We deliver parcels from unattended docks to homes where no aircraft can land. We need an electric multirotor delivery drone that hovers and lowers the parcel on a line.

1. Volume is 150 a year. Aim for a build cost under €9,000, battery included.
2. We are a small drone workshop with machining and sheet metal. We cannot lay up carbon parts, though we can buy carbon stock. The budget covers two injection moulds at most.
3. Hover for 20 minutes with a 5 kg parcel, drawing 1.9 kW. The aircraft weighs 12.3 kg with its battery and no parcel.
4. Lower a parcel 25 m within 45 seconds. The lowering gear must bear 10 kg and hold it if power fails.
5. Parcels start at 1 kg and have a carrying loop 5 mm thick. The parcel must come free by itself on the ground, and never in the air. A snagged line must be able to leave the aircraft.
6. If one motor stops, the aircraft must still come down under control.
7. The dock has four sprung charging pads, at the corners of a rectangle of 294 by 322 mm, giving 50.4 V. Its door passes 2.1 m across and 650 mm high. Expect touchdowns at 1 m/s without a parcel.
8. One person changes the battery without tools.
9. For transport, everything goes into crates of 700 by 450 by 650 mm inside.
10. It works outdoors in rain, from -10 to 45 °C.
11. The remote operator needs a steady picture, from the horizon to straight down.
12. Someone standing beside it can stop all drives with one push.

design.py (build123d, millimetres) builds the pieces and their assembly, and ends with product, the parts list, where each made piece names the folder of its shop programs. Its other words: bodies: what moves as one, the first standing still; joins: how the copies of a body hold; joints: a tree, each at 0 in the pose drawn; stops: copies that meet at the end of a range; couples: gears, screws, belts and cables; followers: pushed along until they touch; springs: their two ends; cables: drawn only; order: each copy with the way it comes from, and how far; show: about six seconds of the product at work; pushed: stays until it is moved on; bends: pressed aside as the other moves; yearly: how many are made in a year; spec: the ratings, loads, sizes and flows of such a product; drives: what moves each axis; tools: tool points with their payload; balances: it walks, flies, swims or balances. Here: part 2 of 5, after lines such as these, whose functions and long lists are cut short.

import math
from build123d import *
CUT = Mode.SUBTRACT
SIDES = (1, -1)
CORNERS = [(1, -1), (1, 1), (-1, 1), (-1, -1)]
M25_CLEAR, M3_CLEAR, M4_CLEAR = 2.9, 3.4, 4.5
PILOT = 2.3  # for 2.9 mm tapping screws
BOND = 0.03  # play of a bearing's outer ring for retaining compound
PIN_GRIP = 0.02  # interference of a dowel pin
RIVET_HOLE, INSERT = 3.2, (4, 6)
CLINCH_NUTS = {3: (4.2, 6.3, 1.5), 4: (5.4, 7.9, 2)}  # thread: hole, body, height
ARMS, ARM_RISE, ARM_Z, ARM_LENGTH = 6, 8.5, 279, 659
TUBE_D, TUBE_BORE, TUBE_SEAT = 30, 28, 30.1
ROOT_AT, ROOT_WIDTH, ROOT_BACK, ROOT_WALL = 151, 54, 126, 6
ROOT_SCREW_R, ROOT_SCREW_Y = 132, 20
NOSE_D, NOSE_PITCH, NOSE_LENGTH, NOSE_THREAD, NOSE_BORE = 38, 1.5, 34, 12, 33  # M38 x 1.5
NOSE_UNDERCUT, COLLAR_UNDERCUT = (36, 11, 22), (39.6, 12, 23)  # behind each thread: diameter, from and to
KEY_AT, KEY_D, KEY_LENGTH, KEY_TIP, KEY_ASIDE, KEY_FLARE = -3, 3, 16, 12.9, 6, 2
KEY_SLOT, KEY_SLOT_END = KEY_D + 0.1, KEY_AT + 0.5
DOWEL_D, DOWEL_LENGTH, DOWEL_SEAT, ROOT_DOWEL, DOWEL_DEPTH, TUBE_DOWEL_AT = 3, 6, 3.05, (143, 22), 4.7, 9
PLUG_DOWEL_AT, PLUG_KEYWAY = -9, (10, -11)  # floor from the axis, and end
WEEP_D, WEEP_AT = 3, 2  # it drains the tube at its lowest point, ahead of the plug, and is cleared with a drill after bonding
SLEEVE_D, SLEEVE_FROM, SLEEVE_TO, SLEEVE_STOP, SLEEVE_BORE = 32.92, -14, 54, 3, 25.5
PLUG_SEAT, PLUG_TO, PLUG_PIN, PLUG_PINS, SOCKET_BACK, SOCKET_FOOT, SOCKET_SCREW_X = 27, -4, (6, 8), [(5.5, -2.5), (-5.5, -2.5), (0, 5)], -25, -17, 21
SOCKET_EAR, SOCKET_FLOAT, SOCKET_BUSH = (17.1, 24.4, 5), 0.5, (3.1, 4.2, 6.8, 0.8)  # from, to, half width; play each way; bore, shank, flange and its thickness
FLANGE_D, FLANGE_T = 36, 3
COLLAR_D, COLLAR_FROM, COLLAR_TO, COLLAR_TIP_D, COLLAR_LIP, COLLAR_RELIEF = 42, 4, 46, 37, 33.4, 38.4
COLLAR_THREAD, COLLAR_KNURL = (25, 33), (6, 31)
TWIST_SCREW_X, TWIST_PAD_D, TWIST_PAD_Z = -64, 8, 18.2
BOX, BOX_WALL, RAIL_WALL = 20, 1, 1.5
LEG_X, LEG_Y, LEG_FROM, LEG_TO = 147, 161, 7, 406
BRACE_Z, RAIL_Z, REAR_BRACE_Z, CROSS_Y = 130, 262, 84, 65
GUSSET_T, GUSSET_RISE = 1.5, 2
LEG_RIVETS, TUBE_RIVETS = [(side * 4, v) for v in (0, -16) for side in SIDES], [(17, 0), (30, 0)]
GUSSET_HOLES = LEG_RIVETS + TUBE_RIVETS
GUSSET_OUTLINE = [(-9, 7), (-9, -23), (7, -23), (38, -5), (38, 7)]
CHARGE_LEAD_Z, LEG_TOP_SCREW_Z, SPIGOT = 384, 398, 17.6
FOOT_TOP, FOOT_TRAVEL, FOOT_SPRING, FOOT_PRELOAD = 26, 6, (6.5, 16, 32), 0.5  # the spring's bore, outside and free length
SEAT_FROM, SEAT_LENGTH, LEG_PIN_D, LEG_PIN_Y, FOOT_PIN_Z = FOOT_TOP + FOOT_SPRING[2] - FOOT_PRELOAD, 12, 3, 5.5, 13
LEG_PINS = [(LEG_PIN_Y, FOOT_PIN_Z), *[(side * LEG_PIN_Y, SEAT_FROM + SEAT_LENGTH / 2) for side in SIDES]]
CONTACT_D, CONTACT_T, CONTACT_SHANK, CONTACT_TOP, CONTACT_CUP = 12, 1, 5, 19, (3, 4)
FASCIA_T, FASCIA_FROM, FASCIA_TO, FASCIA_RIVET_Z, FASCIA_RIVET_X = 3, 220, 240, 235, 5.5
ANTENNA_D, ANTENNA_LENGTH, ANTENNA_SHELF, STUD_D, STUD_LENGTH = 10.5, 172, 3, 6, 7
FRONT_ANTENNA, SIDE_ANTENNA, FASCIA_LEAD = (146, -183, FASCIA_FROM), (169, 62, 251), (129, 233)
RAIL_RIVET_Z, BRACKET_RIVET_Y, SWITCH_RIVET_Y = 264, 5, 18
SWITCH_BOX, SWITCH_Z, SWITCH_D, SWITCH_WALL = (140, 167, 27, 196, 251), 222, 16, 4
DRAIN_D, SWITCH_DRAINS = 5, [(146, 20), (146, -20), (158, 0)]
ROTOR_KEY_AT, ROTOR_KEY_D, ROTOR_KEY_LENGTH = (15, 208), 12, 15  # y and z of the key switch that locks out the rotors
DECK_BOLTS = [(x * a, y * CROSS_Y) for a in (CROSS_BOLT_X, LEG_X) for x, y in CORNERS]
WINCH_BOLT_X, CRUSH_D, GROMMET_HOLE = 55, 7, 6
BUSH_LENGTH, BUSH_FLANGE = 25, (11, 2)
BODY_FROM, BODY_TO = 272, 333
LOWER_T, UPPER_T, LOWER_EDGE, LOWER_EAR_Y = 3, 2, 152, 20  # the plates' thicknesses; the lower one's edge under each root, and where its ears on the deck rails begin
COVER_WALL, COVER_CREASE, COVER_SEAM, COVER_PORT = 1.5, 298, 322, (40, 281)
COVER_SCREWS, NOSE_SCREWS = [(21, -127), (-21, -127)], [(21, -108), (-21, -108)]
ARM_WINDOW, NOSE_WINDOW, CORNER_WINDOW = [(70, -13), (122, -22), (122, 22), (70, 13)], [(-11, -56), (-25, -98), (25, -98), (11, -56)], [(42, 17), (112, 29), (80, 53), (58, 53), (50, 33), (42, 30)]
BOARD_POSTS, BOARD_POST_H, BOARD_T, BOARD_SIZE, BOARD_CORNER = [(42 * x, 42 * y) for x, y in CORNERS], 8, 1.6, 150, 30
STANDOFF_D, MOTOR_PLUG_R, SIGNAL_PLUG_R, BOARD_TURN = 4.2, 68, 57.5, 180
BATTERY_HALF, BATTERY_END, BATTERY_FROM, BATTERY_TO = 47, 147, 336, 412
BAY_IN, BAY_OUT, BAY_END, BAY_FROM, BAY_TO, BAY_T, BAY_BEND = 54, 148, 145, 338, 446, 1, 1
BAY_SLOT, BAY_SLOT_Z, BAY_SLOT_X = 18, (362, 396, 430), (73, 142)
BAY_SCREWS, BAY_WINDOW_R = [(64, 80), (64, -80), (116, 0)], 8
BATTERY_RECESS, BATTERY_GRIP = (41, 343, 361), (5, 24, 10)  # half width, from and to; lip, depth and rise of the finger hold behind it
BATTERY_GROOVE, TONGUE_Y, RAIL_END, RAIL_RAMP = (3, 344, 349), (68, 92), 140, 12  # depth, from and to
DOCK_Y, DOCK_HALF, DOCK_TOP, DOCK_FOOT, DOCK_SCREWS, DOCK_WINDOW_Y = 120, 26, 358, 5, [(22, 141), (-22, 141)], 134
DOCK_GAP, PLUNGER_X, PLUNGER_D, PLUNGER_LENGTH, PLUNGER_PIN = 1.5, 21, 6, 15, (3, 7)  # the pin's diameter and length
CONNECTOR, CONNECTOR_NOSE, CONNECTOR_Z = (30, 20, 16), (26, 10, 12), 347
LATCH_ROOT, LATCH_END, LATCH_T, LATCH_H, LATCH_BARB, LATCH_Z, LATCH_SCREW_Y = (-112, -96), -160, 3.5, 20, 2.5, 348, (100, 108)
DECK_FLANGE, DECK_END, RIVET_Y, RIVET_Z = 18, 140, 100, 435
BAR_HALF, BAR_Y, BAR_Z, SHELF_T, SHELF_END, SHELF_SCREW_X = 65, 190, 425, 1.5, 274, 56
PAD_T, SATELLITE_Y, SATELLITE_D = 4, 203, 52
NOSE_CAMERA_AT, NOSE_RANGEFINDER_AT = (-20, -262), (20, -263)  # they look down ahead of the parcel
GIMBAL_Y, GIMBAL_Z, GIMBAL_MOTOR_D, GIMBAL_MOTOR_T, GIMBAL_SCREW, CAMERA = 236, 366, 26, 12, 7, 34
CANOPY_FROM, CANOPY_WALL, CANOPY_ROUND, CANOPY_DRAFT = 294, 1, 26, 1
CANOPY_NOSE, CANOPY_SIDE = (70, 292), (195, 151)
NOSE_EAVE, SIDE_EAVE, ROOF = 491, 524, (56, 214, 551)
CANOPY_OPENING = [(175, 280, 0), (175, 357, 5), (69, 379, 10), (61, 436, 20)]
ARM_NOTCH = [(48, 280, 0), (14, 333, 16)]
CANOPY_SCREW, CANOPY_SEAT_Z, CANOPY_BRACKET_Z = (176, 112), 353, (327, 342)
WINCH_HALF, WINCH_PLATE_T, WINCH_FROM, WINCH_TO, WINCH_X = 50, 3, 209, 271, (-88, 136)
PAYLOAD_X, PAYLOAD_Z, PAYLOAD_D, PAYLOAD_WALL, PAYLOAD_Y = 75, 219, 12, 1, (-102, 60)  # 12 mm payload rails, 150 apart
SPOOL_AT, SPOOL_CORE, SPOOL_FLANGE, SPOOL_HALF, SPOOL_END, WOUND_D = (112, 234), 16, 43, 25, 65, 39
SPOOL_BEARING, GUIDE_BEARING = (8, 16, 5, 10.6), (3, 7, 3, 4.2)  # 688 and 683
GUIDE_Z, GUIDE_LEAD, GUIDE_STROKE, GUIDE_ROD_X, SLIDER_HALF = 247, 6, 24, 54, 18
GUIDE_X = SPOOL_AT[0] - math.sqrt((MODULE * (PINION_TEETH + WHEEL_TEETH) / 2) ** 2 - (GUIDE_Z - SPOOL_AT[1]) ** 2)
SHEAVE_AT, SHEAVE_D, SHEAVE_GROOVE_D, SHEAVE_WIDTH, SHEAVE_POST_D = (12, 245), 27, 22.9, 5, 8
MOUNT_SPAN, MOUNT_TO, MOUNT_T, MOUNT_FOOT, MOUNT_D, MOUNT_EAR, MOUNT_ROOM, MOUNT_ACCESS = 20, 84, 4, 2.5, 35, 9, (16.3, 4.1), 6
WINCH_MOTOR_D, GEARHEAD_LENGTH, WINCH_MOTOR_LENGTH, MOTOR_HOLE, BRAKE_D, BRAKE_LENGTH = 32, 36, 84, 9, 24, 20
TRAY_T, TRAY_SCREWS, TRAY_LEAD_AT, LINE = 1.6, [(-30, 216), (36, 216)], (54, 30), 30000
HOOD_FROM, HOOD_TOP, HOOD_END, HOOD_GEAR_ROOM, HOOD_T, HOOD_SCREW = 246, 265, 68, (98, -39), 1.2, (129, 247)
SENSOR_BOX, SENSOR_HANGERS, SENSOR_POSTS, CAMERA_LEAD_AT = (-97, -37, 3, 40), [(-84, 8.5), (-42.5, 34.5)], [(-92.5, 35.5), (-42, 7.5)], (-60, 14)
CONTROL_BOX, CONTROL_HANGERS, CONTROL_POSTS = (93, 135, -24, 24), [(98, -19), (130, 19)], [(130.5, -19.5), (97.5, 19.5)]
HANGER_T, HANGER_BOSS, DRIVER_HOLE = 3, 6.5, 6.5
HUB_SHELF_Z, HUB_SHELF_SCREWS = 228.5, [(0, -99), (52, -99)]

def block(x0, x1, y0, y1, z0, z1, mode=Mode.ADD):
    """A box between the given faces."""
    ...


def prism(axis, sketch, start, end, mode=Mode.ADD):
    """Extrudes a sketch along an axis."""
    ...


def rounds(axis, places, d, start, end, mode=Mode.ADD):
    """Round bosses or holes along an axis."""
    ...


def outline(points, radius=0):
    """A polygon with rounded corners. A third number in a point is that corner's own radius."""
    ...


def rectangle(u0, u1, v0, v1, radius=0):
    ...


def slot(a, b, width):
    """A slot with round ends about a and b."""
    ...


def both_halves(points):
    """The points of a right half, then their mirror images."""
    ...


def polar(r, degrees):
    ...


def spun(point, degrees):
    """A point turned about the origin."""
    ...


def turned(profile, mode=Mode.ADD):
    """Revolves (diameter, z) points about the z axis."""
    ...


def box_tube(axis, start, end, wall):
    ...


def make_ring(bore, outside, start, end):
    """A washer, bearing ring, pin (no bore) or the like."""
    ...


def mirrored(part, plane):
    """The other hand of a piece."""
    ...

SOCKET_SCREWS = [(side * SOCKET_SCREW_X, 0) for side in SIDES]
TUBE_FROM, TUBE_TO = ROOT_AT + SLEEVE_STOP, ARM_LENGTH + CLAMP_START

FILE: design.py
def key_slot(x):
    """The slot for the key, flared at its mouth."""
    half = KEY_SLOT / 2
    with BuildSketch() as shape:
        add(slot((x, SLEEVE_FROM), (x, KEY_SLOT_END), KEY_SLOT))
        add(outline([(x + u, z) for u, z in both_halves([(half + KEY_FLARE, SLEEVE_FROM - KEY_FLARE), (half, SLEEVE_FROM + KEY_FLARE)])]))
    return shape.sketch


def make_arm_sleeve_cw():
    """Two dowels through its underside clock the plug and the tube, and with it the motor, to the key."""
    flange = NOSE_LENGTH + FLANGE_T
    with BuildPart() as sleeve:
        turned([(PLUG_SEAT + 0.6, SLEEVE_FROM), (SLEEVE_D - 1, SLEEVE_FROM), (SLEEVE_D, SLEEVE_FROM + 0.5), (SLEEVE_D, NOSE_LENGTH), (FLANGE_D, NOSE_LENGTH), (FLANGE_D, flange),
                (SLEEVE_D, flange), (SLEEVE_D, SLEEVE_TO - 0.3), (SLEEVE_D - 0.6, SLEEVE_TO), (TUBE_SEAT + 0.6, SLEEVE_TO), (TUBE_SEAT, SLEEVE_TO - 0.3), (TUBE_SEAT, SLEEVE_STOP),
                (SLEEVE_BORE, SLEEVE_STOP), (SLEEVE_BORE, PLUG_TO), (PLUG_SEAT, PLUG_TO), (PLUG_SEAT, SLEEVE_FROM + 0.3)])
        prism("Y", key_slot(KEY_ASIDE), 0, SLEEVE_D, CUT)
        rounds("Y", [(0, TUBE_DOWEL_AT), (0, PLUG_DOWEL_AT)], DOWEL_D - PIN_GRIP, -SLEEVE_D, 0, CUT)
        rounds("Y", [(0, WEEP_AT)], WEEP_D, -SLEEVE_D, 0, CUT)
    return sleeve.part


def make_arm_sleeve_ccw():
    return mirrored(make_arm_sleeve_cw(), Plane.YZ)


def make_arm_plug():
    d, length = PLUG_PIN
    with BuildPart() as plug:
        rounds("Z", [(0, 0)], PLUG_SEAT - 0.1, SLEEVE_FROM, PLUG_TO)
        rounds("Z", PLUG_PINS, d, SLEEVE_FROM - length, SLEEVE_FROM)
        chamfer(plug.edges().group_by(Axis.Z)[0], 1)
        block(-DOWEL_SEAT / 2, DOWEL_SEAT / 2, -PLUG_SEAT, -PLUG_KEYWAY[0], PLUG_KEYWAY[1], PLUG_TO, CUT)
    return plug.part


def make_arm_socket():
    """It floats on two bushes, so the plug's pins centre it."""
    (d, length), face, (inner, outer, half), (_, shank, flange, thickness) = PLUG_PIN, SLEEVE_FROM - 0.3, SOCKET_EAR, SOCKET_BUSH
    with BuildPart() as socket:
        prism("Z", rectangle(-11, 11, -8, 10, 4), SOCKET_BACK, face)
        block(-SOCKET_SCREW_X, SOCKET_SCREW_X, -half, half, SOCKET_FOOT, face)
        for side in SIDES:
            block(side * inner, side * outer, -half, half, SOCKET_FOOT, -ROOT_WALL)
        rounds("Z", SOCKET_SCREWS, shank + 2 * SOCKET_FLOAT, SOCKET_FOOT, -ROOT_WALL, CUT)
        rounds("Z", SOCKET_SCREWS, flange + 2 * SOCKET_FLOAT, SOCKET_FOOT, SOCKET_FOOT + thickness + 0.1, CUT)
        rounds("Z", PLUG_PINS, d + 0.2, face - length, face, CUT)
        with Locations(*[(x, y, face) for x, y in PLUG_PINS]):
            Cone(d / 2, d / 2 + 0.6, 0.6, align=(Align.CENTER, Align.CENTER, Align.MAX), mode=CUT)
    return socket.part


def make_socket_bush():
    bore, shank, flange, thickness = SOCKET_BUSH
    with BuildPart() as bush:
        turned([(bore, SOCKET_FOOT), (flange, SOCKET_FOOT), (flange, SOCKET_FOOT + thickness), (shank, SOCKET_FOOT + thickness), (shank, -ROOT_WALL), (bore, -ROOT_WALL)])
    return bush.part


def make_arm_collar():
    lip, (first, last) = NOSE_LENGTH + FLANGE_T, COLLAR_THREAD
    with BuildPart() as collar:
        turned([(COLLAR_RELIEF, COLLAR_FROM + 1.4), (COLLAR_RELIEF + 1, COLLAR_FROM), (COLLAR_D - 1.6, COLLAR_FROM), (COLLAR_D, COLLAR_FROM + 0.8), (COLLAR_D, lip), (COLLAR_TIP_D, COLLAR_TO), (COLLAR_LIP, COLLAR_TO), (COLLAR_LIP, lip),
                (COLLAR_RELIEF, lip), (COLLAR_RELIEF, last), (NOSE_D, last), (NOSE_D, first), (COLLAR_RELIEF, first)])
        rounds("Z", [(0, 0)], *COLLAR_UNDERCUT, CUT)
    return collar.part


def make_arm_tube():
    with BuildPart() as tube:
        rounds("X", [(0, 0)], TUBE_D, TUBE_FROM, TUBE_TO)
        rounds("X", [(0, 0)], TUBE_BORE, TUBE_FROM, TUBE_TO, CUT)
        rounds("Z", [(ARM_LENGTH + TWIST_SCREW_X, 0)], 3.2, -TUBE_D, 0, CUT)
        rounds("Z", [(ROOT_AT + TUBE_DOWEL_AT, 0)], DOWEL_SEAT, -TUBE_D, 0, CUT)
    return tube.part


# Canopy

def canopy_faces():
    """The planes of the canopy's facets, facing out."""
    lean = math.tan(math.radians(CANOPY_DRAFT))
    planes = []
    for sx, sy in CORNERS:
        def at(corner, z):
            inward = lean * (z - CANOPY_FROM)
            share = (0.45, 1) if corner is CANOPY_NOSE else (1, 0.4)
            return Vector(sx * (corner[0] - share[0] * inward), sy * (corner[1] - share[1] * inward), z)

        nose, side, roof = at(CANOPY_NOSE, NOSE_EAVE), at(CANOPY_SIDE, SIDE_EAVE), Vector(sx * ROOF[0], sy * ROOF[1], ROOF[2])
        facets = [(at(CANOPY_NOSE, CANOPY_FROM), at(CANOPY_SIDE, CANOPY_FROM), nose), (nose, side, roof)]
        if sx > 0:
            facets += [(nose, nose + (1, 0, 0), p) for p in (roof, at(CANOPY_NOSE, CANOPY_FROM))]
        if sy > 0:
            facets += [(side, side + (0, 1, 0), p) for p in (roof, at(CANOPY_SIDE, CANOPY_FROM))]
        for a, b, c in facets:
            normal = (b - a).cross(c - a).normalized()
            planes.append(Plane(a, z_dir=normal * math.copysign(1, normal.dot(a - Vector(0, 0, NOSE_EAVE - 100)))))
    return [*planes, Plane.XY.offset(ROOF[2])]


def canopy_body(inset, floor):
    """The solid shape of the canopy, so far under its skin, with all edges rounded."""
    with BuildPart() as shape:
        block(-400, 400, -400, 400, floor - 40, 600)
        for plane in canopy_faces():
            split(bisect_by=plane.offset(-CANOPY_ROUND), keep=Keep.BOTTOM)
        offset(amount=CANOPY_ROUND - inset, kind=Kind.ARC)
        split(bisect_by=Plane.XY.offset(floor))
    return shape.part


def make_canopy():  # the walls lean 1 degree to leave the forming tool
    with BuildPart() as canopy:
        add(canopy_body(0, CANOPY_FROM), mode=Mode.ADD)
        add(canopy_body(CANOPY_WALL, CANOPY_FROM - 1), mode=CUT)
        prism("Y", outline(both_halves(CANOPY_OPENING)), -300, 300, CUT)
        prism("X", outline(both_halves(ARM_NOTCH)), -300, 300, CUT)
    return canopy.part


def canopy_inside(z):
    """Half the width inside the canopy at that height."""
    return CANOPY_SIDE[0] - CANOPY_WALL - math.tan(math.radians(CANOPY_DRAFT)) * (z - CANOPY_FROM)


def make_canopy_lug():
    x, low, high = CANOPY_SCREW[0], CANOPY_SEAT_Z, CANOPY_SEAT_Z + 30
    with BuildPart() as lug:
        prism("Y", outline([(canopy_inside(low) - 2, low), (canopy_inside(low), low), (canopy_inside(high), high), (canopy_inside(high) - 2, high)]), -13, 13)
        prism("Y", outline([(x - 5, low), (canopy_inside(low) - 1, low), (canopy_inside(high) - 1, high - 4), (x - 5, low + 10)]), -4, 4)
        rounds("Z", [(x, 0)], INSERT[0], low, low + INSERT[1] + 2, CUT)
    return lug.part


def make_canopy_bracket_right():
    face, out, edge, (x, y) = -LEG_Y - BOX / 2, LEG_X + BOX / 2, 169, CANOPY_SCREW
    with BuildPart() as bracket:
        prism("Y", outline([(LEG_X - 10, CANOPY_SEAT_Z, 1), (LEG_X - 10, 322, 4), (out - 2, 322, 0), (edge, 297, 1), (edge, CANOPY_SEAT_Z, 1)]), face - 3, face)
        rounds("Y", [(LEG_X, CANOPY_BRACKET_Z[0])], 17, face - 6, face)
        rounds("Y", [(LEG_X, CANOPY_BRACKET_Z[0])], 10, face - 6, face - 3, CUT)
        rounds("Y", [(LEG_X, z) for z in CANOPY_BRACKET_Z], M3_CLEAR, face - 3, face, CUT)
        prism("Z", outline([(out + 0.3, face), (edge, face), (x + 6, -145), (x + 6, -y + 7, 4), (x - 10, -y + 7, 4), (out + 0.3, -145)]), CANOPY_SEAT_Z - 3, CANOPY_SEAT_Z)
        prism("X", outline([(face, CANOPY_SEAT_Z - 3), (-y - 2, CANOPY_SEAT_Z - 3), (face, 312)]), edge - 2.5, edge)
        rounds("Z", [(x, -y)], 4, CANOPY_SEAT_Z - 3, CANOPY_SEAT_Z, CUT)
    return bracket.part


def make_canopy_bracket_left():
    return mirrored(make_canopy_bracket_right(), Plane.YZ)


# Undercarriage

def bolt_holes(axis, places, side):
    """A bolt's hole in one wall, and its crush sleeve's in the wall on that side."""
    return [(axis, places, M4_CLEAR, -side), (axis, places, CRUSH_D + 0.2, side)]


INNER_X, INNER_Y = LEG_X - BOX / 2, LEG_Y - BOX / 2
OUTER_X, OUTER_Y = LEG_X + BOX / 2, LEG_Y + BOX / 2
SIDE_JOINT_Z = (BRACE_Z + GUSSET_RISE, RAIL_Z + GUSSET_RISE)
ALONG_TUBE = [LEG_Y - u for u, _ in TUBE_RIVETS]
# Holes in the frame's tubes: axis, places, diameter, and a side if only that wall is drilled
LEG_HOLES = [("X", [(u, z + v) for z in SIDE_JOINT_Z for u, v in LEG_RIVETS], RIVET_HOLE), ("X", LEG_PINS, LEG_PIN_D), ("X", [(0, LEG_TOP_SCREW_Z)], M3_CLEAR),
             ("X", [(0, CHARGE_LEAD_Z)], GROMMET_HOLE), ("Y", [(u, REAR_BRACE_Z - v) for u, v in LEG_RIVETS], RIVET_HOLE),
             ("Y", [*[(s * FASCIA_RIVET_X, FASCIA_RIVET_Z) for s in SIDES], *[(0, z) for z in CANOPY_BRACKET_Z]], RIVET_HOLE)]
SIDE_GUSSET_HOLES = ("X", [(s * y, GUSSET_RISE) for s in SIDES for y in ALONG_TUBE], RIVET_HOLE)
BRACE_HOLES = [SIDE_GUSSET_HOLES, ("X", [(20 * y, 5.5 * z) for y, z in CORNERS], PILOT)]
RAIL_HOLES = [SIDE_GUSSET_HOLES, *bolt_holes("Z", [(0, s * CROSS_Y) for s in SIDES], 1),
              ("X", [(s * y, RAIL_RIVET_Z - RAIL_Z) for s in SIDES for y in (SWITCH_RIVET_Y, SIDE_ANTENNA[1] - BRACKET_RIVET_Y, SIDE_ANTENNA[1] + BRACKET_RIVET_Y)], RIVET_HOLE)]
REAR_BRACE_HOLES = [("Y", [(s * (LEG_X - u), 0) for s in SIDES for u, _ in TUBE_RIVETS], RIVET_HOLE)]
CROSS_HOLES = [*bolt_holes("Z", [(x, 0) for x, y in DECK_BOLTS[:4] if y > 0], 1), ("Y", [(s * WINCH_BOLT_X, 0) for s in SIDES], CRUSH_D + 0.1)]
BAR_HOLES = [("Z", [(s * SHELF_SCREW_X, 0) for s in SIDES], M3_CLEAR), ("Y", [(0, 0)], M4_CLEAR, -1)]
# Axis, ends and holes of each tube, and its wall where that is thicker
FRAME_TUBES = {"leg": ("Z", LEG_FROM, LEG_TO, LEG_HOLES), "side_brace": ("Y", -INNER_Y, INNER_Y, BRACE_HOLES), "deck_rail": ("Y", -INNER_Y, INNER_Y, RAIL_HOLES, RAIL_WALL),
               "rear_brace": ("X", -INNER_X, INNER_X, REAR_BRACE_HOLES), "cross_tube": ("X", -INNER_X + 0.2, INNER_X - 0.2, CROSS_HOLES), "shelf_bar": ("X", -BAR_HALF, BAR_HALF, BAR_HOLES)}


def frame_tube(axis, start, end, holes, wall=BOX_WALL):
    with BuildPart() as tube:
        box_tube(axis, start, end, wall)
        for way, places, d, *side in holes:
            rounds(way, places, d, *((0, side[0] * BOX) if side else (-BOX, BOX)), CUT)
    return tube.part


def make_crush_sleeve():
    return make_ring(M4_CLEAR, CRUSH_D, 0, BOX - BOX_WALL)


def make_rail_sleeve():
    return make_ring(M4_CLEAR, CRUSH_D, 0, BOX - RAIL_WALL)


def make_winch_bush():
    """It passes both walls of a cross tube. The rear ones are bonded, flange inward; the front ones slide in until they meet the winch, whatever its width."""
    flange, thickness = BUSH_FLANGE
    with BuildPart() as bush:
        turned([(M4_CLEAR, 0), (flange - 1, 0), (flange, 0.5), (flange, thickness), (CRUSH_D, thickness), (CRUSH_D, BUSH_LENGTH - 0.3), (CRUSH_D - 0.6, BUSH_LENGTH), (M4_CLEAR, BUSH_LENGTH)])
    return bush.part


def make_grommet(bore, hole, wall):
    lip = hole + 2
    with BuildPart() as grommet:
        turned([(bore, -1), (lip, -1), (lip, 0), (hole, 0), (hole, wall), (lip, wall), (lip, wall + 1), (bore, wall + 1)])
    return grommet.part


def make_leg():
    return frame_tube(*FRAME_TUBES["leg"])


def make_side_brace():
    return frame_tube(*FRAME_TUBES["side_brace"])


def make_deck_rail():
    return frame_tube(*FRAME_TUBES["deck_rail"])


def make_rear_brace():
    return frame_tube(*FRAME_TUBES["rear_brace"])


def make_cross_tube():
    return frame_tube(*FRAME_TUBES["cross_tube"])


def make_shelf_bar():
    return frame_tube(*FRAME_TUBES["shelf_bar"])


def make_gusset():
    with BuildPart() as plate:
        prism("Z", outline(GUSSET_OUTLINE, 5), 0, GUSSET_T)
        rounds("Z", GUSSET_HOLES, RIVET_HOLE, 0, GUSSET_T, CUT)
    return plate.part


def make_foot():
    """The ends of its slot stop it both ways, on a pin through the leg."""
    play = 0.2
    with BuildPart() as foot:
        prism("Z", rectangle(-SPIGOT / 2, SPIGOT / 2, -SPIGOT / 2, SPIGOT / 2, 1.5), CONTACT_T, FOOT_TOP)
        chamfer(foot.edges().group_by(Axis.Z)[-1], 0.6)
        rounds("Z", [(0, 0)], CONTACT_SHANK + 0.2, 0, FOOT_TOP, CUT)
        prism("X", slot((LEG_PIN_Y, FOOT_PIN_Z - FOOT_TRAVEL + play), (LEG_PIN_Y, FOOT_PIN_Z - play), LEG_PIN_D + 2 * play), -BOX, BOX, CUT)
    return foot.part


def make_spring_seat():
    with BuildPart() as seat:
        prism("Z", rectangle(-SPIGOT / 2, SPIGOT / 2, -SPIGOT / 2, SPIGOT / 2, 1.5), SEAT_FROM, SEAT_FROM + SEAT_LENGTH)
        chamfer(seat.edges().filter_by(Plane.XY), 0.6)
        rounds("Z", [(0, 0)], 4.5, SEAT_FROM, SEAT_FROM + SEAT_LENGTH, CUT)
        rounds("X", LEG_PINS[1:], LEG_PIN_D + 0.1, -BOX, BOX, CUT)
    return seat.part


def make_charge_contact():
    """It stands on one of the dock's sprung pads."""
    cup, depth = CONTACT_CUP
    with BuildPart() as contact:
        turned([(0, 0), (CONTACT_D - 0.6, 0), (CONTACT_D, 0.3), (CONTACT_D, CONTACT_T), (CONTACT_SHANK, CONTACT_T), (CONTACT_SHANK, CONTACT_TOP - 0.3),
                (CONTACT_SHANK - 0.6, CONTACT_TOP), (cup, CONTACT_TOP), (cup, CONTACT_TOP - depth), (0, CONTACT_TOP - depth - 0.3 * cup)])
    return contact.part


FASCIA_RIVETS = [(s * LEG_X + t * FASCIA_RIVET_X, FASCIA_RIVET_Z) for s in SIDES for t in SIDES]


def make_fascia():
    back, face, (ax, ay, az) = -OUTER_Y, -OUTER_Y - FASCIA_T, FRONT_ANTENNA
    with BuildPart() as fascia:
        edge = [(26, 213, 2), (30, FASCIA_FROM, 2), (112, FASCIA_FROM, 3), (131, 204, 3), (OUTER_X, 204, 1), (OUTER_X, FASCIA_TO, 0)]
        prism("Y", outline(both_halves(edge)), face, back)
        block(-OUTER_X, OUTER_X, face - 1.5, face, FASCIA_TO - 1.2, FASCIA_TO)
        block(-INNER_X + 1, INNER_X - 1, back, back + 10, FASCIA_TO - 1.5, FASCIA_TO)
        for side in SIDES:
            prism("Z", outline([(side * (ax - 10), face, 0), (side * (ax - 10), ay - 7, 4), (side * (ax + 10), ay - 7, 4), (side * (ax + 10), face, 0)]), az, az + ANTENNA_SHELF)
            for x in (ax - 10, ax + 8.5):
                prism("X", outline([(face, az), (ay - 2, az), (face, az - 13)]), side * x, side * (x + 1.5))
            rounds("Z", [(side * ax, ay)], STUD_D + 0.4, az, az + ANTENNA_SHELF, CUT)
        rounds("Y", [*FASCIA_RIVETS, (-23, 218.5), (23, 218.5), *[(s * FASCIA_LEAD[0], FASCIA_LEAD[1]) for s in SIDES]], M3_CLEAR, face, back, CUT)
    return fascia.part


def make_antenna_bracket():
    x, _, z = SIDE_ANTENNA
    top = RAIL_Z + BOX / 2 - 2
    with BuildPart() as bracket:
        block(OUTER_X, OUTER_X + 2.5, -11, 11, z, top)
        prism("Z", outline([(OUTER_X, -11, 0), (x + 9, -11, 3), (x + 9, 11, 3), (OUTER_X, 11, 0)]), z, z + ANTENNA_SHELF)
        for y in (-11, 9.5):
            prism("Y", outline([(OUTER_X, z + 1), (x + 5, z + 1), (x + 5, z + ANTENNA_SHELF), (OUTER_X + 2.5, top), (OUTER_X, top)]), y, y + 1.5)
        rounds("Z", [(x, 0)], STUD_D + 0.4, z, z + ANTENNA_SHELF, CUT)
        rounds("X", [(s * BRACKET_RIVET_Y, RAIL_RIVET_Z) for s in SIDES], M3_CLEAR, OUTER_X, OUTER_X + 2.5, CUT)
    return bracket.part


def make_antenna():
    with BuildPart() as antenna:
        turned([(0, -ANTENNA_LENGTH), (ANTENNA_D, -ANTENNA_LENGTH), (ANTENNA_D, 0), (STUD_D, 0), (STUD_D, STUD_LENGTH), (0, STUD_LENGTH)])
        fillet(antenna.edges().group_by(Axis.Z)[0], 3.5)
    return antenna.part


def make_switch_box():
    x0, x1, half, z0, z1 = SWITCH_BOX
    with BuildPart() as box:
        block(x0, x1, -half, half, z0, z1)
        fillet([*box.edges().filter_by(Axis.Z), *box.edges().group_by(Axis.Z)[0]], 4)
        prism("Z", rectangle(x0 + 1.5, x1 - SWITCH_WALL, 1.5 - half, half - 1.5, 2.5), z0 + 2, z1, CUT)
        prism("X", outline([(4 - half, z1 - 6, 0), (half - 4, z1 - 6, 0), (half - 4, 270, 3), (4 - half, 270, 3)]), OUTER_X, OUTER_X + 2.5)
        block(OUTER_X, x1 - 3, 4 - half, half - 4, z1 - 6, z1)
        prism("Y", outline([(OUTER_X, z1), (x1 - 1, z1), (OUTER_X + 2.5, 270), (OUTER_X, 270)]), -2, 2)
        rounds("X", [(0, SWITCH_Z)], SWITCH_D + 0.3, x1 - SWITCH_WALL, x1, CUT)
        rounds("X", [ROTOR_KEY_AT], ROTOR_KEY_D + 0.3, x1 - SWITCH_WALL, x1, CUT)
        rounds("X", [(s * SWITCH_RIVET_Y, RAIL_RIVET_Z) for s in SIDES], M3_CLEAR, OUTER_X, OUTER_X + 2.5, CUT)
        prism("X", slot((0, z1 - 12), (0, z1 + 5), 9), x0, x0 + 1.5, CUT)
        rounds("Z", SWITCH_DRAINS, DRAIN_D, z0, z0 + 2, CUT)
    return box.part


def make_arming_button():
    with BuildPart() as button:
        turned([(0, -13), (13, -13), (13, -9), (SWITCH_D, -9), (SWITCH_D, 0), (19, 0), (19, 0.8), (16, 2), (12.5, 2), (12, 2.8), (0, 3)])
    return button.part


def make_rotor_key():
    """A key switch, drawn without its key."""
    d, length = ROTOR_KEY_D, ROTOR_KEY_LENGTH
    with BuildPart() as switch:
        turned([(0, -length), (d - 1, -length), (d - 1, -9), (d, -9), (d, 0), (d + 2, 0), (d + 2, 1.5), (d + 1, 2), (0, 2)])
        block(-2.5, 2.5, -0.6, 0.6, 0, 2, CUT)
    return switch.part


# Centre body

AZIMUTHS = [360 * k // ARMS for k in range(ARMS)]
NOSE_TURNS, SIDE_COVER_TURNS = (0, 180), (60, 120, 240, 300)
ROOT_SCREW_PLACES = [spun((ROOT_SCREW_R, s * ROOT_SCREW_Y), a) for a in AZIMUTHS for s in SIDES]
ROOT_DOWEL_PLACES = [spun((ROOT_DOWEL[0], s * ROOT_DOWEL[1]), a) for a in AZIMUTHS for s in SIDES]
COVER_SCREW_PLACES = [*[spun(p, a) for a in NOSE_TURNS for p in COVER_SCREWS + NOSE_SCREWS], *[spun(p, a) for a in SIDE_COVER_TURNS for p in COVER_SCREWS]]
BAY_SCREW_PLACES = [spun(p, a) for a in (0, 180) for p in BAY_SCREWS]


def make_lower_plate():
    """Its edge runs on from each slanting root to an ear on the deck rail."""
    cos, sin = polar(1, AZIMUTHS[1])
    quarter = [(LOWER_EDGE, LOWER_EAR_Y, 0), (OUTER_X, LOWER_EAR_Y, 0), (OUTER_X, (LOWER_EDGE - OUTER_X * cos) / sin, 6), (*spun((LOWER_EDGE, ROOT_WIDTH / 2), AZIMUTHS[1]), 3)]
    with BuildPart() as plate:
        with BuildSketch():
            add(outline(both_halves([*[(x, -y, r) for x, y, r in reversed(quarter)], *quarter])))
            for x, y in CORNERS:
                add(outline([(x * u, y * v) for u, v in CORNER_WINDOW], 4), mode=CUT)
            for a in AZIMUTHS:
                add(outline([spun(p, a) for p in ARM_WINDOW], 6), mode=CUT)
            add(rectangle(-32, 32, -46, 46, 10), mode=CUT)
            for a in (0, 180):
                add(outline([spun(p, a) for p in NOSE_WINDOW], 6), mode=CUT)
        extrude(amount=LOWER_T)
        rounds("Z", ROOT_SCREW_PLACES + DECK_BOLTS, M4_CLEAR, 0, LOWER_T, CUT)
        rounds("Z", COVER_SCREW_PLACES, M3_CLEAR, 0, LOWER_T, CUT)
        rounds("Z", BOARD_POSTS, STANDOFF_D, 0, LOWER_T, CUT)
        rounds("Z", ROOT_DOWEL_PLACES, DOWEL_SEAT, 0, LOWER_T, CUT)
    return plate.part


def make_upper_plate():
    with BuildPart() as plate:
        with BuildSketch():
            add(outline([p for a in AZIMUTHS for p in (spun((145.5, -ROOT_WIDTH / 2), a), spun((145.5, ROOT_WIDTH / 2), a), spun((152, -36), a + 30), spun((152, 36), a + 30))], 3))
            for a in AZIMUTHS:
                if a % 180:
                    add(outline([spun(p, a) for p in [(112, -14), (124, -14), (124, 14), (112, 14)]], 5), mode=CUT)
            for side in SIDES:
                add(outline([(side * x, y) for x, y in [(66, -40), (107, -40), (107, 40), (66, 40)]], 8), mode=CUT)
                add(rectangle(-36, 36, side * 66, side * DOCK_WINDOW_Y, 12), mode=CUT)
            for x, y in CORNERS:
                add(outline([(x * 73, y * 50), (x * 97, y * 52), (x * 112, y * 62), (x * 95, y * 88), (x * 73, y * 72)], 5), mode=CUT)
            add(rectangle(-52, 52, -56, 56, 12), mode=CUT)
        extrude(amount=UPPER_T)
        rounds("Z", ROOT_SCREW_PLACES, M4_CLEAR, 0, UPPER_T, CUT)
        rounds("Z", BAY_SCREW_PLACES + DOCK_SCREWS, CLINCH_NUTS[3][0], 0, UPPER_T, CUT)
    return plate.part


def cover_section(z, face, inset):
    """A cover's outline at one height, with its face at y = -face."""
    half = [(35 - 0.3 * inset, inset - face), (48.5 - inset, 0.6 * inset - min(face - 1.5, 142.5)), (41.5 - 1.6 * inset, -127.5 + inset)]
    return Plane.XY.offset(z) * outline(both_halves(half))


def cover_shell(screws, face):
    """What both kinds of cover share: a creased shell, open to the inside, with a foot for its screws."""
    low, high = BODY_FROM + LOWER_T, BODY_TO - UPPER_T - 0.3
    for inset, mode in ((0, Mode.ADD), (COVER_WALL, CUT)):
        loft([cover_section(low, 142, inset), cover_section(COVER_CREASE, face, inset), cover_section(high, face, inset)], ruled=True, mode=mode)
    extrude(cover_section(COVER_SEAM, face, -1) - cover_section(COVER_SEAM, face, 0.4), 0.4, both=True, mode=CUT)
    for side in SIDES:
        block(side * 19.5, side * 22.5, -141, max(y for _, y in screws), low, low + 6)
    rounds("Z", screws, 7, low, low + 9)
    rounds("Z", screws, PILOT, low, low + 9, CUT)

def make_nose_cover():
    with BuildPart() as cover:
        cover_shell(COVER_SCREWS + NOSE_SCREWS, 151)
        # A blind hood, and a row of vent slots
        prism("X", outline([(-150, COVER_CREASE), (-155, COVER_CREASE), (-155, COVER_CREASE + 16), (-150, COVER_CREASE + 18)]), -14, 14)
        prism("X", outline([(-155, COVER_CREASE + 1.5), (-151, COVER_CREASE + 14.5), (-155, COVER_CREASE + 14.5)]), -12.5, 12.5, CUT)
        for k in range(10):
            prism("Y", slot(((k - 4.5) * 5.2, 281.5), ((k - 4.5) * 5.2, 292), 2.2), -155, -141.5, CUT)
    return cover.part


def make_side_cover():
    with BuildPart() as cover:
        cover_shell(COVER_SCREWS, 150)
        rounds("Y", [COVER_PORT], 10, -146.5, -141.5)
        rounds("Y", [COVER_PORT], 6, -146.5, -143.5, CUT)
    return cover.part


def make_distribution_board():
    half, cut = BOARD_SIZE / 2, BOARD_SIZE / 2 - BOARD_CORNER
    with BuildPart() as board:
        prism("Z", outline(both_halves([(cut, -half), (half, -cut), (half, cut), (cut, half)])), 0, BOARD_T)
        rounds("Z", BOARD_POSTS, 3.2, 0, BOARD_T, CUT)
    return board.part


# Battery, bays and shelves

def connector_block(sizes, start, play=0, mode=Mode.ADD):
    width, length, height = sizes
    block(-width / 2 - play, width / 2 + play, start, start + length, CONNECTOR_Z - height / 2 - play, CONNECTOR_Z + height / 2 + play, mode)


def make_battery():
    """It slides in from the front until its notch presses the dock's plungers in and the latches drop. Its grooves are shut at the front, so it goes in one way round only."""
    (half, low, high), (lip, depth, rise), (groove, *heights) = BATTERY_RECESS, BATTERY_GRIP, BATTERY_GROOVE
    with BuildPart() as battery:
        block(-BATTERY_HALF, BATTERY_HALF, -BATTERY_END, BATTERY_END, BATTERY_FROM, BATTERY_TO)
        fillet(battery.edges().filter_by(Axis.Y), 2)
        hold = [(0, low), (depth, low), (depth, high + rise), (lip, high + rise), (lip, high), (0, high)]
        prism("X", outline([(y - BATTERY_END, z) for y, z in hold]), -half, half, CUT)
        for side in SIDES:
            block(side * BATTERY_HALF, side * (BATTERY_HALF - groove), -TONGUE_Y[1] - 3, BATTERY_END, *heights, CUT)
        block(-DOCK_HALF - 1, DOCK_HALF + 1, DOCK_Y - DOCK_GAP, BATTERY_END, BATTERY_FROM, DOCK_TOP + 1, CUT)
        connector_block(CONNECTOR_NOSE, DOCK_Y - DOCK_GAP - CONNECTOR_NOSE[1], 0.3, CUT)
    return battery.part


def make_battery_rail():
    """Ramps lift the pack onto it, and two tongues hold the pack down."""
    wall, (depth, low, high) = BATTERY_HALF + 0.3, BATTERY_GROOVE
    with BuildPart() as rail:
        prism("X", outline(both_halves([(RAIL_END, BODY_TO), (RAIL_END, BODY_TO + 1), (RAIL_END - RAIL_RAMP, BATTERY_FROM)])), BATTERY_HALF - 9, wall + 2)
        for side in SIDES:
            near, far = (side * y for y in TONGUE_Y)
            prism("Z", outline([(BAY_IN, near), (wall + 1.5, near), (wall, near + side * 3), (wall, far - side * 3), (wall + 1.5, far), (BAY_IN, far)]), BODY_TO, high + 1)
            tongue = [(near, low + 1.6), (near + side * 5, low + 0.3), (far - side * 5, low + 0.3), (far, low + 1.6), (far, high - 1.6), (far - side * 5, high - 0.3), (near + side * 5, high - 0.3), (near, high - 1.6)]
            prism("X", outline(tongue), wall - depth, BAY_IN)
        for x, y in BAY_SCREWS:
            block(BATTERY_HALF - 1, x, y - 2.5, y + 2.5, BODY_TO, BATTERY_FROM)
        rounds("Z", BAY_SCREWS, 11, BODY_TO, BAY_FROM)
        rounds("Z", BAY_SCREWS, M3_CLEAR, BODY_TO, BAY_FROM, CUT)
        rounds("Z", ROOT_SCREW_PLACES, 9, BODY_TO, BATTERY_FROM, CUT)
    return rail.part


def make_battery_latch():
    """A sprung arm whose square barb drops over the pack's front, which the plungers then press against it. A thumb pushes its end outward. Drawn about its middle height."""
    inner, catch, (root, back) = BATTERY_HALF + 0.5, -BATTERY_END, LATCH_ROOT
    outer, tip = inner + LATCH_T, BATTERY_HALF - LATCH_BARB
    with BuildPart() as latch:
        plan = [(inner, back, 0), (inner, catch, 0), (tip, catch, 0), (tip, catch - 1.4, 0), (inner + 1, catch - 8, 0), (inner + 1, LATCH_END, 0.8), (outer, LATCH_END, 0.8), (outer, root, 2), (BAY_IN, root, 0), (BAY_IN, back, 0)]
        prism("Z", outline(plan), -LATCH_H / 2, LATCH_H / 2)
        rounds("X", [(-y, 0) for y in LATCH_SCREW_Y], PILOT, inner, BAY_IN, CUT)
    return latch.part


def make_battery_dock():
    """It holds the pack's connector and plungers, and stops it if it is pushed too far. A lip bears on the edge of the upper plate's window, through which the leads drop."""
    width, length, height = CONNECTOR
    half, back = width / 2 + 2.5, DOCK_Y + length + 2.5
    with BuildPart() as dock:
        block(-half, half, DOCK_Y, back, BODY_TO, DOCK_TOP)
        prism("Z", rectangle(-DOCK_HALF, DOCK_HALF, DOCK_WINDOW_Y, back + 8, 3), BODY_TO, BODY_TO + DOCK_FOOT)
        for side in SIDES:
            prism("X", outline([(back, BODY_TO + DOCK_FOOT), (back + 8, BODY_TO + DOCK_FOOT), (back, DOCK_TOP)]), side * (half - 2.5), side * half)
            block(side * (half - 2.5), side * half, DOCK_WINDOW_Y - 6, DOCK_WINDOW_Y - 0.1, BODY_TO - UPPER_T, BODY_TO)
            block(side * (half - 1), side * DOCK_HALF, DOCK_Y, DOCK_Y + PLUNGER_LENGTH + 2, CONNECTOR_Z - 5, CONNECTOR_Z + 5)
            rounds("Y", [(side * PLUNGER_X, CONNECTOR_Z)], PLUNGER_D + 0.2, DOCK_Y, DOCK_Y + PLUNGER_LENGTH, CUT)
        connector_block(CONNECTOR, DOCK_Y, 0.15, CUT)
        block(0.5 - width / 2, width / 2 - 0.5, DOCK_Y, DOCK_WINDOW_Y, BODY_TO, CONNECTOR_Z, CUT)
        rounds("Z", DOCK_SCREWS, M3_CLEAR, BODY_TO, BODY_TO + DOCK_FOOT, CUT)
    return dock.part


def make_dock_plunger():
    d, length = PLUNGER_PIN
    with BuildPart() as plunger:
        turned([(d + 0.1, 0), (PLUNGER_D, 0), (PLUNGER_D, PLUNGER_LENGTH - 0.5), (PLUNGER_D - 1, PLUNGER_LENGTH), (0, PLUNGER_LENGTH), (0, length), (d + 0.1, length)])
    return plunger.part


def make_battery_connector():
    with BuildPart() as connector:
        connector_block(CONNECTOR, DOCK_Y)
        connector_block(CONNECTOR_NOSE, DOCK_Y - CONNECTOR_NOSE[1])
        chamfer(connector.edges().group_by(Axis.Y)[0], 1.5)
    return connector.part


BAY_FOLD = BAY_BEND + BAY_T
BAY_WALL_END = BAY_END - BAY_FOLD - 1
MODULE_X, MODULE_Y, MODULE_SPAN, MODULE_FOOT, SOCKET_IN, SOCKET_DEPTH = 98, 52, 62, 4, 5, 5
COMPUTER, BALANCER, RADIO, CONTROLLER, COMPASS, RANGEFINDER = (58, 86, 26), (58, 86, 20), (46, 86, 16), (45, 90, 22), (18, 24, 13), (16, 26, 20)
MODULE_SCREWS = [(MODULE_X, s * MODULE_Y + t * MODULE_SPAN / 2) for s in SIDES for t in SIDES]
BAY_FLOOR_WINDOWS = [(64, 140, 91, 135), (64, 140, -135, -91), (64, 90, -68, 68), (106, 140, 12, 82), (106, 140, -82, -12)]
BAY_WALL_WINDOWS = [(-134, -74, 356, 426), (-64, 64, 348, 436), (74, 134, 356, 426)]


def bend(axis, corner, ways, start, end):
    """A right-angle bend in the bays' sheet: its outer corner, and the ways that its two legs run."""
    centre = [c + w * BAY_FOLD for c, w in zip(corner, ways)]
    with BuildSketch() as arc:
        with Locations(tuple(centre)):
            Circle(BAY_FOLD)
            Circle(BAY_BEND, mode=CUT)
        add(rectangle(corner[0], centre[0], corner[1], centre[1]), mode=Mode.INTERSECT)
    prism(axis, arc.sketch, start, end)


def make_bay():
    x0, z0 = BAY_IN + BAY_FOLD, BAY_FROM + BAY_FOLD
    with BuildPart() as bay:
        block(x0, BAY_OUT, BAY_FOLD - BAY_END, BAY_END - BAY_FOLD, BAY_FROM, BAY_FROM + BAY_T)
        block(BAY_IN, BAY_IN + BAY_T, -BAY_WALL_END, BAY_WALL_END, z0, BAY_TO)
        bend("Y", (BAY_IN, BAY_FROM), (1, 1), -BAY_WALL_END, BAY_WALL_END)
        for side in SIDES:
            block(x0 + 1, BAY_OUT, side * BAY_END, side * (BAY_END - BAY_T), z0, BAY_TO)
            bend("X", (side * BAY_END, BAY_FROM), (-side, 1), x0 + 1, BAY_OUT)
        for z in BAY_SLOT_Z:
            prism("Y", slot((BAY_SLOT_X[0] + BAY_SLOT / 2, z), (BAY_SLOT_X[1] - BAY_SLOT / 2, z), BAY_SLOT), -BAY_END, BAY_END, CUT)
        for window in BAY_FLOOR_WINDOWS:
            prism("Z", rectangle(*window, BAY_WINDOW_R), BAY_FROM, BAY_FROM + BAY_T, CUT)
        for window in BAY_WALL_WINDOWS:
            prism("X", rectangle(*window, BAY_WINDOW_R), BAY_IN, BAY_IN + BAY_T, CUT)
        rounds("Z", BAY_SCREWS, M3_CLEAR, BAY_FROM, BAY_FROM + BAY_T, CUT)
        rounds("Z", MODULE_SCREWS, CLINCH_NUTS[3][0], BAY_FROM, BAY_FROM + BAY_T, CUT)
        rounds("X", [(s * y, LATCH_Z) for s in SIDES for y in LATCH_SCREW_Y], M3_CLEAR, BAY_IN, BAY_IN + BAY_T, CUT)
        rounds("X", [(s * RIVET_Y, RIVET_Z) for s in SIDES], RIVET_HOLE, BAY_IN, BAY_IN + BAY_T, CUT)
    return bay.part


DECK_WINDOWS = [(-44, 44, 48, 130), (-44, 44, -130, -48)]


def make_avionics_deck():
    with BuildPart() as deck:
        block(BAY_FOLD - BAY_IN, BAY_IN - BAY_FOLD, -DECK_END, DECK_END, BAY_TO - BAY_T, BAY_TO)
        for side in SIDES:
            block(side * BAY_IN, side * (BAY_IN - BAY_T), -DECK_END, DECK_END, BAY_TO - DECK_FLANGE, BAY_TO - BAY_FOLD)
            bend("Y", (side * BAY_IN, BAY_TO), (-side, -1), -DECK_END, DECK_END)
        for window in DECK_WINDOWS:
            prism("Z", rectangle(*window, BAY_WINDOW_R), BAY_TO - BAY_T, BAY_TO, CUT)
        rounds("X", [(s * RIVET_Y, RIVET_Z) for s in SIDES], RIVET_HOLE, -BAY_IN, BAY_IN, CUT)
    return deck.part


def make_damping_pad():
    with BuildPart() as pad:
        prism("Z", rectangle(-21, 21, -42, 42, 3), 0, PAD_T)
    return pad.part


def make_shelf_bracket_right():
    top, half, cheek = BAR_Z + BOX / 2 + SHELF_T, SPIGOT / 2, BAR_HALF + 2.5
    with BuildPart() as bracket:
        prism("Z", rectangle(LEG_X - half, LEG_X + half, -LEG_Y - half, -LEG_Y + half, 1.5), LEG_TO - 15, LEG_TO)
        prism("Y", outline([(BAR_HALF, LEG_TO), (OUTER_X, LEG_TO), (OUTER_X, LEG_TO + 5), (95, 424), (BAR_HALF, 424)]), -OUTER_Y, -INNER_Y)
        prism("X", outline([(-INNER_Y, LEG_TO, 0), (-INNER_Y, 424, 0), (-BAR_Y + 14, top, 3), (-270, top, 3), (-272, 418, 5), (-260, 409, 5), (-OUTER_Y - 8, 411, 0), (-OUTER_Y, LEG_TO, 0)]), BAR_HALF, cheek)
        # The arm is a closed box, as the shelf twists it
        prism("Y", outline([(BAR_HALF, LEG_TO + 1.5), (OUTER_X - 4, LEG_TO + 1.5), (OUTER_X - 4, LEG_TO + 4.5), (95, 422.5), (BAR_HALF, 422.5)]), 1.5 - OUTER_Y, -1.5 - INNER_Y, CUT)
        prism("X", rectangle(-BAR_Y - half, -BAR_Y + half, BAR_Z - half, BAR_Z + half, 1.5), SHELF_SCREW_X - 5, BAR_HALF)
        rounds("X", [(-213, 422), (-254, 423)], 13, BAR_HALF - 3, BAR_HALF)
        rounds("X", [(-213, 422), (-254, 423)], 6, BAR_HALF - 3, cheek, CUT)
        rounds("Z", [(SHELF_SCREW_X, -BAR_Y)], PILOT, BAR_Z - half, BAR_Z + half, CUT)
        rounds("X", [(-LEG_Y, LEG_TOP_SCREW_Z)], PILOT, INNER_X, OUTER_X, CUT)
    return bracket.part


def make_shelf_bracket_left():
    return mirrored(make_shelf_bracket_right(), Plane.YZ)


SHELF_Z = BAR_Z + BOX / 2


def make_antenna_shelf():
    with BuildPart() as shelf:
        prism("Z", outline(both_halves([(50, -SHELF_END, 8), (BAR_HALF - 1, -BAR_Y - 16, 5), (BAR_HALF - 1, -BAR_Y + BOX / 2, 3)])), 0, SHELF_T)
        rounds("Z", [(s * SHELF_SCREW_X, -BAR_Y) for s in SIDES], M3_CLEAR, 0, SHELF_T, CUT)
        rounds("Z", [(s * GIMBAL_SCREW, -GIMBAL_Y) for s in SIDES], 2.4, 0, SHELF_T, CUT)
        rounds("Z", [NOSE_CAMERA_AT], 13.5, 0, SHELF_T, CUT)
        prism("Z", slot(*[(NOSE_RANGEFINDER_AT[0] + s * 5, NOSE_RANGEFINDER_AT[1]) for s in SIDES], 10), 0, SHELF_T, CUT)
    return shelf.part


def make_satellite_antenna():
    with BuildPart() as antenna:
        turned([(0, 0), (SATELLITE_D - 2, 0), (SATELLITE_D, 3), (SATELLITE_D, 12), (44, 18), (0, 19)])
    return antenna.part


def make_module(width, length, height, screw_span=0, fins=0):
    """A cased electronic unit with a row of sockets on top at each end."""
    with BuildPart() as module:
        prism("Z", rectangle(-width / 2, width / 2, -length / 2, length / 2, 3), 0, height)
        for side in SIDES:
            block(-0.35 * width, 0.35 * width, side * (length / 2 - SOCKET_IN - 3), side * (length / 2 - SOCKET_IN + 3), height - SOCKET_DEPTH, height, CUT)
        for k in range(fins):
            x = (k - (fins - 1) / 2) * 5
            block(x - 1.2, x + 1.2, -length / 2, length / 2, height - 3, height, CUT)
        if screw_span:
            for d, start in ((M3_CLEAR, 0), (DRIVER_HOLE, MODULE_FOOT)):
                rounds("Z", [(0, s * screw_span / 2) for s in SIDES], d, start, height, CUT)
    return module.part


# Camera gimbal. Its pieces are drawn about the camera's centre, looking along +y

MOTOR_HALF = GIMBAL_MOTOR_T / 2
GIMBAL_SCREWS = [(s * GIMBAL_SCREW, 0) for s in SIDES]
PAN_FACE = SHELF_Z - GIMBAL_MOTOR_T - GIMBAL_Z
ROLL_FACE, TILT_FACE, ARM_T, GIMBAL_BORE = -31, CAMERA / 2, 3, 4


def make_gimbal_motor_half(rotor):
    """Each half has its mounting face at z = 0. The stator's boss runs in the rotor."""
    with BuildPart() as half:
        rounds("Z", [(0, 0)], GIMBAL_MOTOR_D, 0, MOTOR_HALF - 0.15)
        if rotor:
            rounds("Z", [(0, 0)], 8.1, 2, MOTOR_HALF, CUT)
        else:
            rounds("Z", [(0, 0)], 8, 0, GIMBAL_MOTOR_T - 2.05)
        rounds("Z", GIMBAL_SCREWS, 2, 0, 5, CUT)
        rounds("Z", [(0, 0)], GIMBAL_BORE, 0 if rotor else 2, GIMBAL_MOTOR_T, CUT)
    return half.part


def make_pan_arm():
    back = ROLL_FACE - GIMBAL_MOTOR_T
    with BuildPart() as arm:
        path = [(11, PAN_FACE, 0), (-16, PAN_FACE, 3), (back - ARM_T, PAN_FACE - 22, 8), (back - ARM_T, -11, 0), (back, -11, 0), (back, PAN_FACE - 24, 5), (-15, PAN_FACE - ARM_T, 2), (11, PAN_FACE - ARM_T, 0)]
        prism("X", outline(path), -11, 11)
        rounds("Z", GIMBAL_SCREWS, 2.4, PAN_FACE - ARM_T, PAN_FACE, CUT)
        rounds("Z", [(0, 0)], GIMBAL_BORE + 1, PAN_FACE - ARM_T, PAN_FACE, CUT)
        rounds("Y", GIMBAL_SCREWS, 2.4, back - ARM_T, back, CUT)
    return arm.part


def make_roll_arm():
    side = TILT_FACE + GIMBAL_MOTOR_T
    with BuildPart() as arm:
        path = [(-11, ROLL_FACE, 0), (side + ARM_T, ROLL_FACE, 12), (side + ARM_T, 11, 0), (side, 11, 0), (side, ROLL_FACE + ARM_T, 9), (-11, ROLL_FACE + ARM_T, 0)]
        prism("Z", outline(path), -11, 11)
        rounds("Y", GIMBAL_SCREWS, 2.4, ROLL_FACE, ROLL_FACE + ARM_T, CUT)
        rounds("Y", [(0, 0)], GIMBAL_BORE + 1, ROLL_FACE, ROLL_FACE + ARM_T, CUT)
        rounds("X", GIMBAL_SCREWS, 2.4, side, side + ARM_T, CUT)
    return arm.part


def make_gimbal_camera():
    half = CAMERA / 2
    with BuildPart() as camera:
        prism("X", rectangle(-half, half, -half + 2, half - 2, 5), -half, half)
        rounds("Y", [(0, 0)], 20, half, half + 7)
        rounds("Y", [(0, 0)], 15, half + 5.5, half + 7, CUT)
    return camera.part


# Winch

WINCH_OUT = WINCH_HALF + WINCH_PLATE_T
RAIL_PLACES = [(s * PAYLOAD_X, PAYLOAD_Z) for s in SIDES]
MOUNT_SCREWS = [(SPOOL_AT[0] + s * MOUNT_SPAN, SPOOL_AT[1]) for s in SIDES]
WINCH_BOLTS = [(s * WINCH_BOLT_X, RAIL_Z) for s in SIDES]
GUIDE_AT, GUIDE_ROD_AT = (GUIDE_X, GUIDE_Z), (GUIDE_ROD_X, GUIDE_Z)
TRAY_TOP = WINCH_FROM + TRAY_T
BOX_HANGERS, BOX_POSTS = SENSOR_HANGERS + CONTROL_HANGERS, SENSOR_POSTS + CONTROL_POSTS
MOTOR_SCREW_PLACES = [spun((MOTOR_HOLE, MOTOR_HOLE), 90 * k) for k in range(4)]


def make_winch_plate():
    x0, x1 = WINCH_X
    with BuildPart() as plate:
        prism("Z", outline([(x0, WINCH_FROM), (x1, WINCH_FROM), (x1, 249), (96, WINCH_TO - 3), (66, WINCH_TO), (-64, WINCH_TO), (x0, 232)], 3), 0, WINCH_PLATE_T)
        for window in ([(-72, 233), (1, 233), (1, 263), (-44, 263), (-54, 252), (-62, 252)], [(23, 226), (60, 226), (60, 238), (48, 241), (44, 263), (23, 263)]):
            prism("Z", outline(window, 3), 0, WINCH_PLATE_T, CUT)
        for places, d in ((RAIL_PLACES, PAYLOAD_D + 0.2), ([SPOOL_AT], SPOOL_BEARING[1] + BOND), ([GUIDE_AT], GUIDE_BEARING[1] + BOND), ([GUIDE_ROD_AT], 4.2),
                          (WINCH_BOLTS, CLINCH_NUTS[4][0]), (MOUNT_SCREWS, CLINCH_NUTS[3][0]), ([SHEAVE_AT], M4_CLEAR), ([*TRAY_SCREWS, HOOD_SCREW], M3_CLEAR)):
            rounds("Z", places, d, 0, WINCH_PLATE_T, CUT)
    return plate.part


def make_payload_rail():
    with BuildPart() as rail:
        rounds("Y", [(0, 0)], PAYLOAD_D, *PAYLOAD_Y)
        rounds("Y", [(0, 0)], PAYLOAD_D - 2 * PAYLOAD_WALL, *PAYLOAD_Y, CUT)
    return rail.part


def make_rail_bar():
    front, back = PAYLOAD_Y[0] - 2.5, PAYLOAD_Y[0] + 8.5
    with BuildPart() as bar:
        rounds("Y", RAIL_PLACES, 18, front, back)
        block(-PAYLOAD_X, PAYLOAD_X, front + 1, back - 1, PAYLOAD_Z - 8.5, PAYLOAD_Z - 2)
        block(-PAYLOAD_X + 10, PAYLOAD_X - 10, front + 3, back - 3, PAYLOAD_Z - 6.5, PAYLOAD_Z - 2, CUT)
        rounds("Z", HUB_SHELF_SCREWS, 7, PAYLOAD_Z - 8, HUB_SHELF_Z)
        rounds("Z", HUB_SHELF_SCREWS, M3_CLEAR, PAYLOAD_Z - 9, HUB_SHELF_Z, CUT)
        rounds("Y", RAIL_PLACES, PAYLOAD_D + 0.3, PAYLOAD_Y[0], back, CUT)
        rounds("Y", RAIL_PLACES, PAYLOAD_D, front, front + 1, CUT)
    return bar.part


def make_mobile_hub():
    with BuildPart() as hub:
        prism("Z", rectangle(-24, 116, -120, -80, 3), HUB_SHELF_Z, HUB_SHELF_Z + 16)
        prism("Z", rectangle(16, 114, -119, -81, 3), HUB_SHELF_Z, HUB_SHELF_Z + 24)
        rounds("Z", HUB_SHELF_SCREWS, 3, HUB_SHELF_Z, HUB_SHELF_Z + 9, CUT)
        block(40, 64, -98, -86, HUB_SHELF_Z + 24 - SOCKET_DEPTH, HUB_SHELF_Z + 24, CUT)
    return hub.part
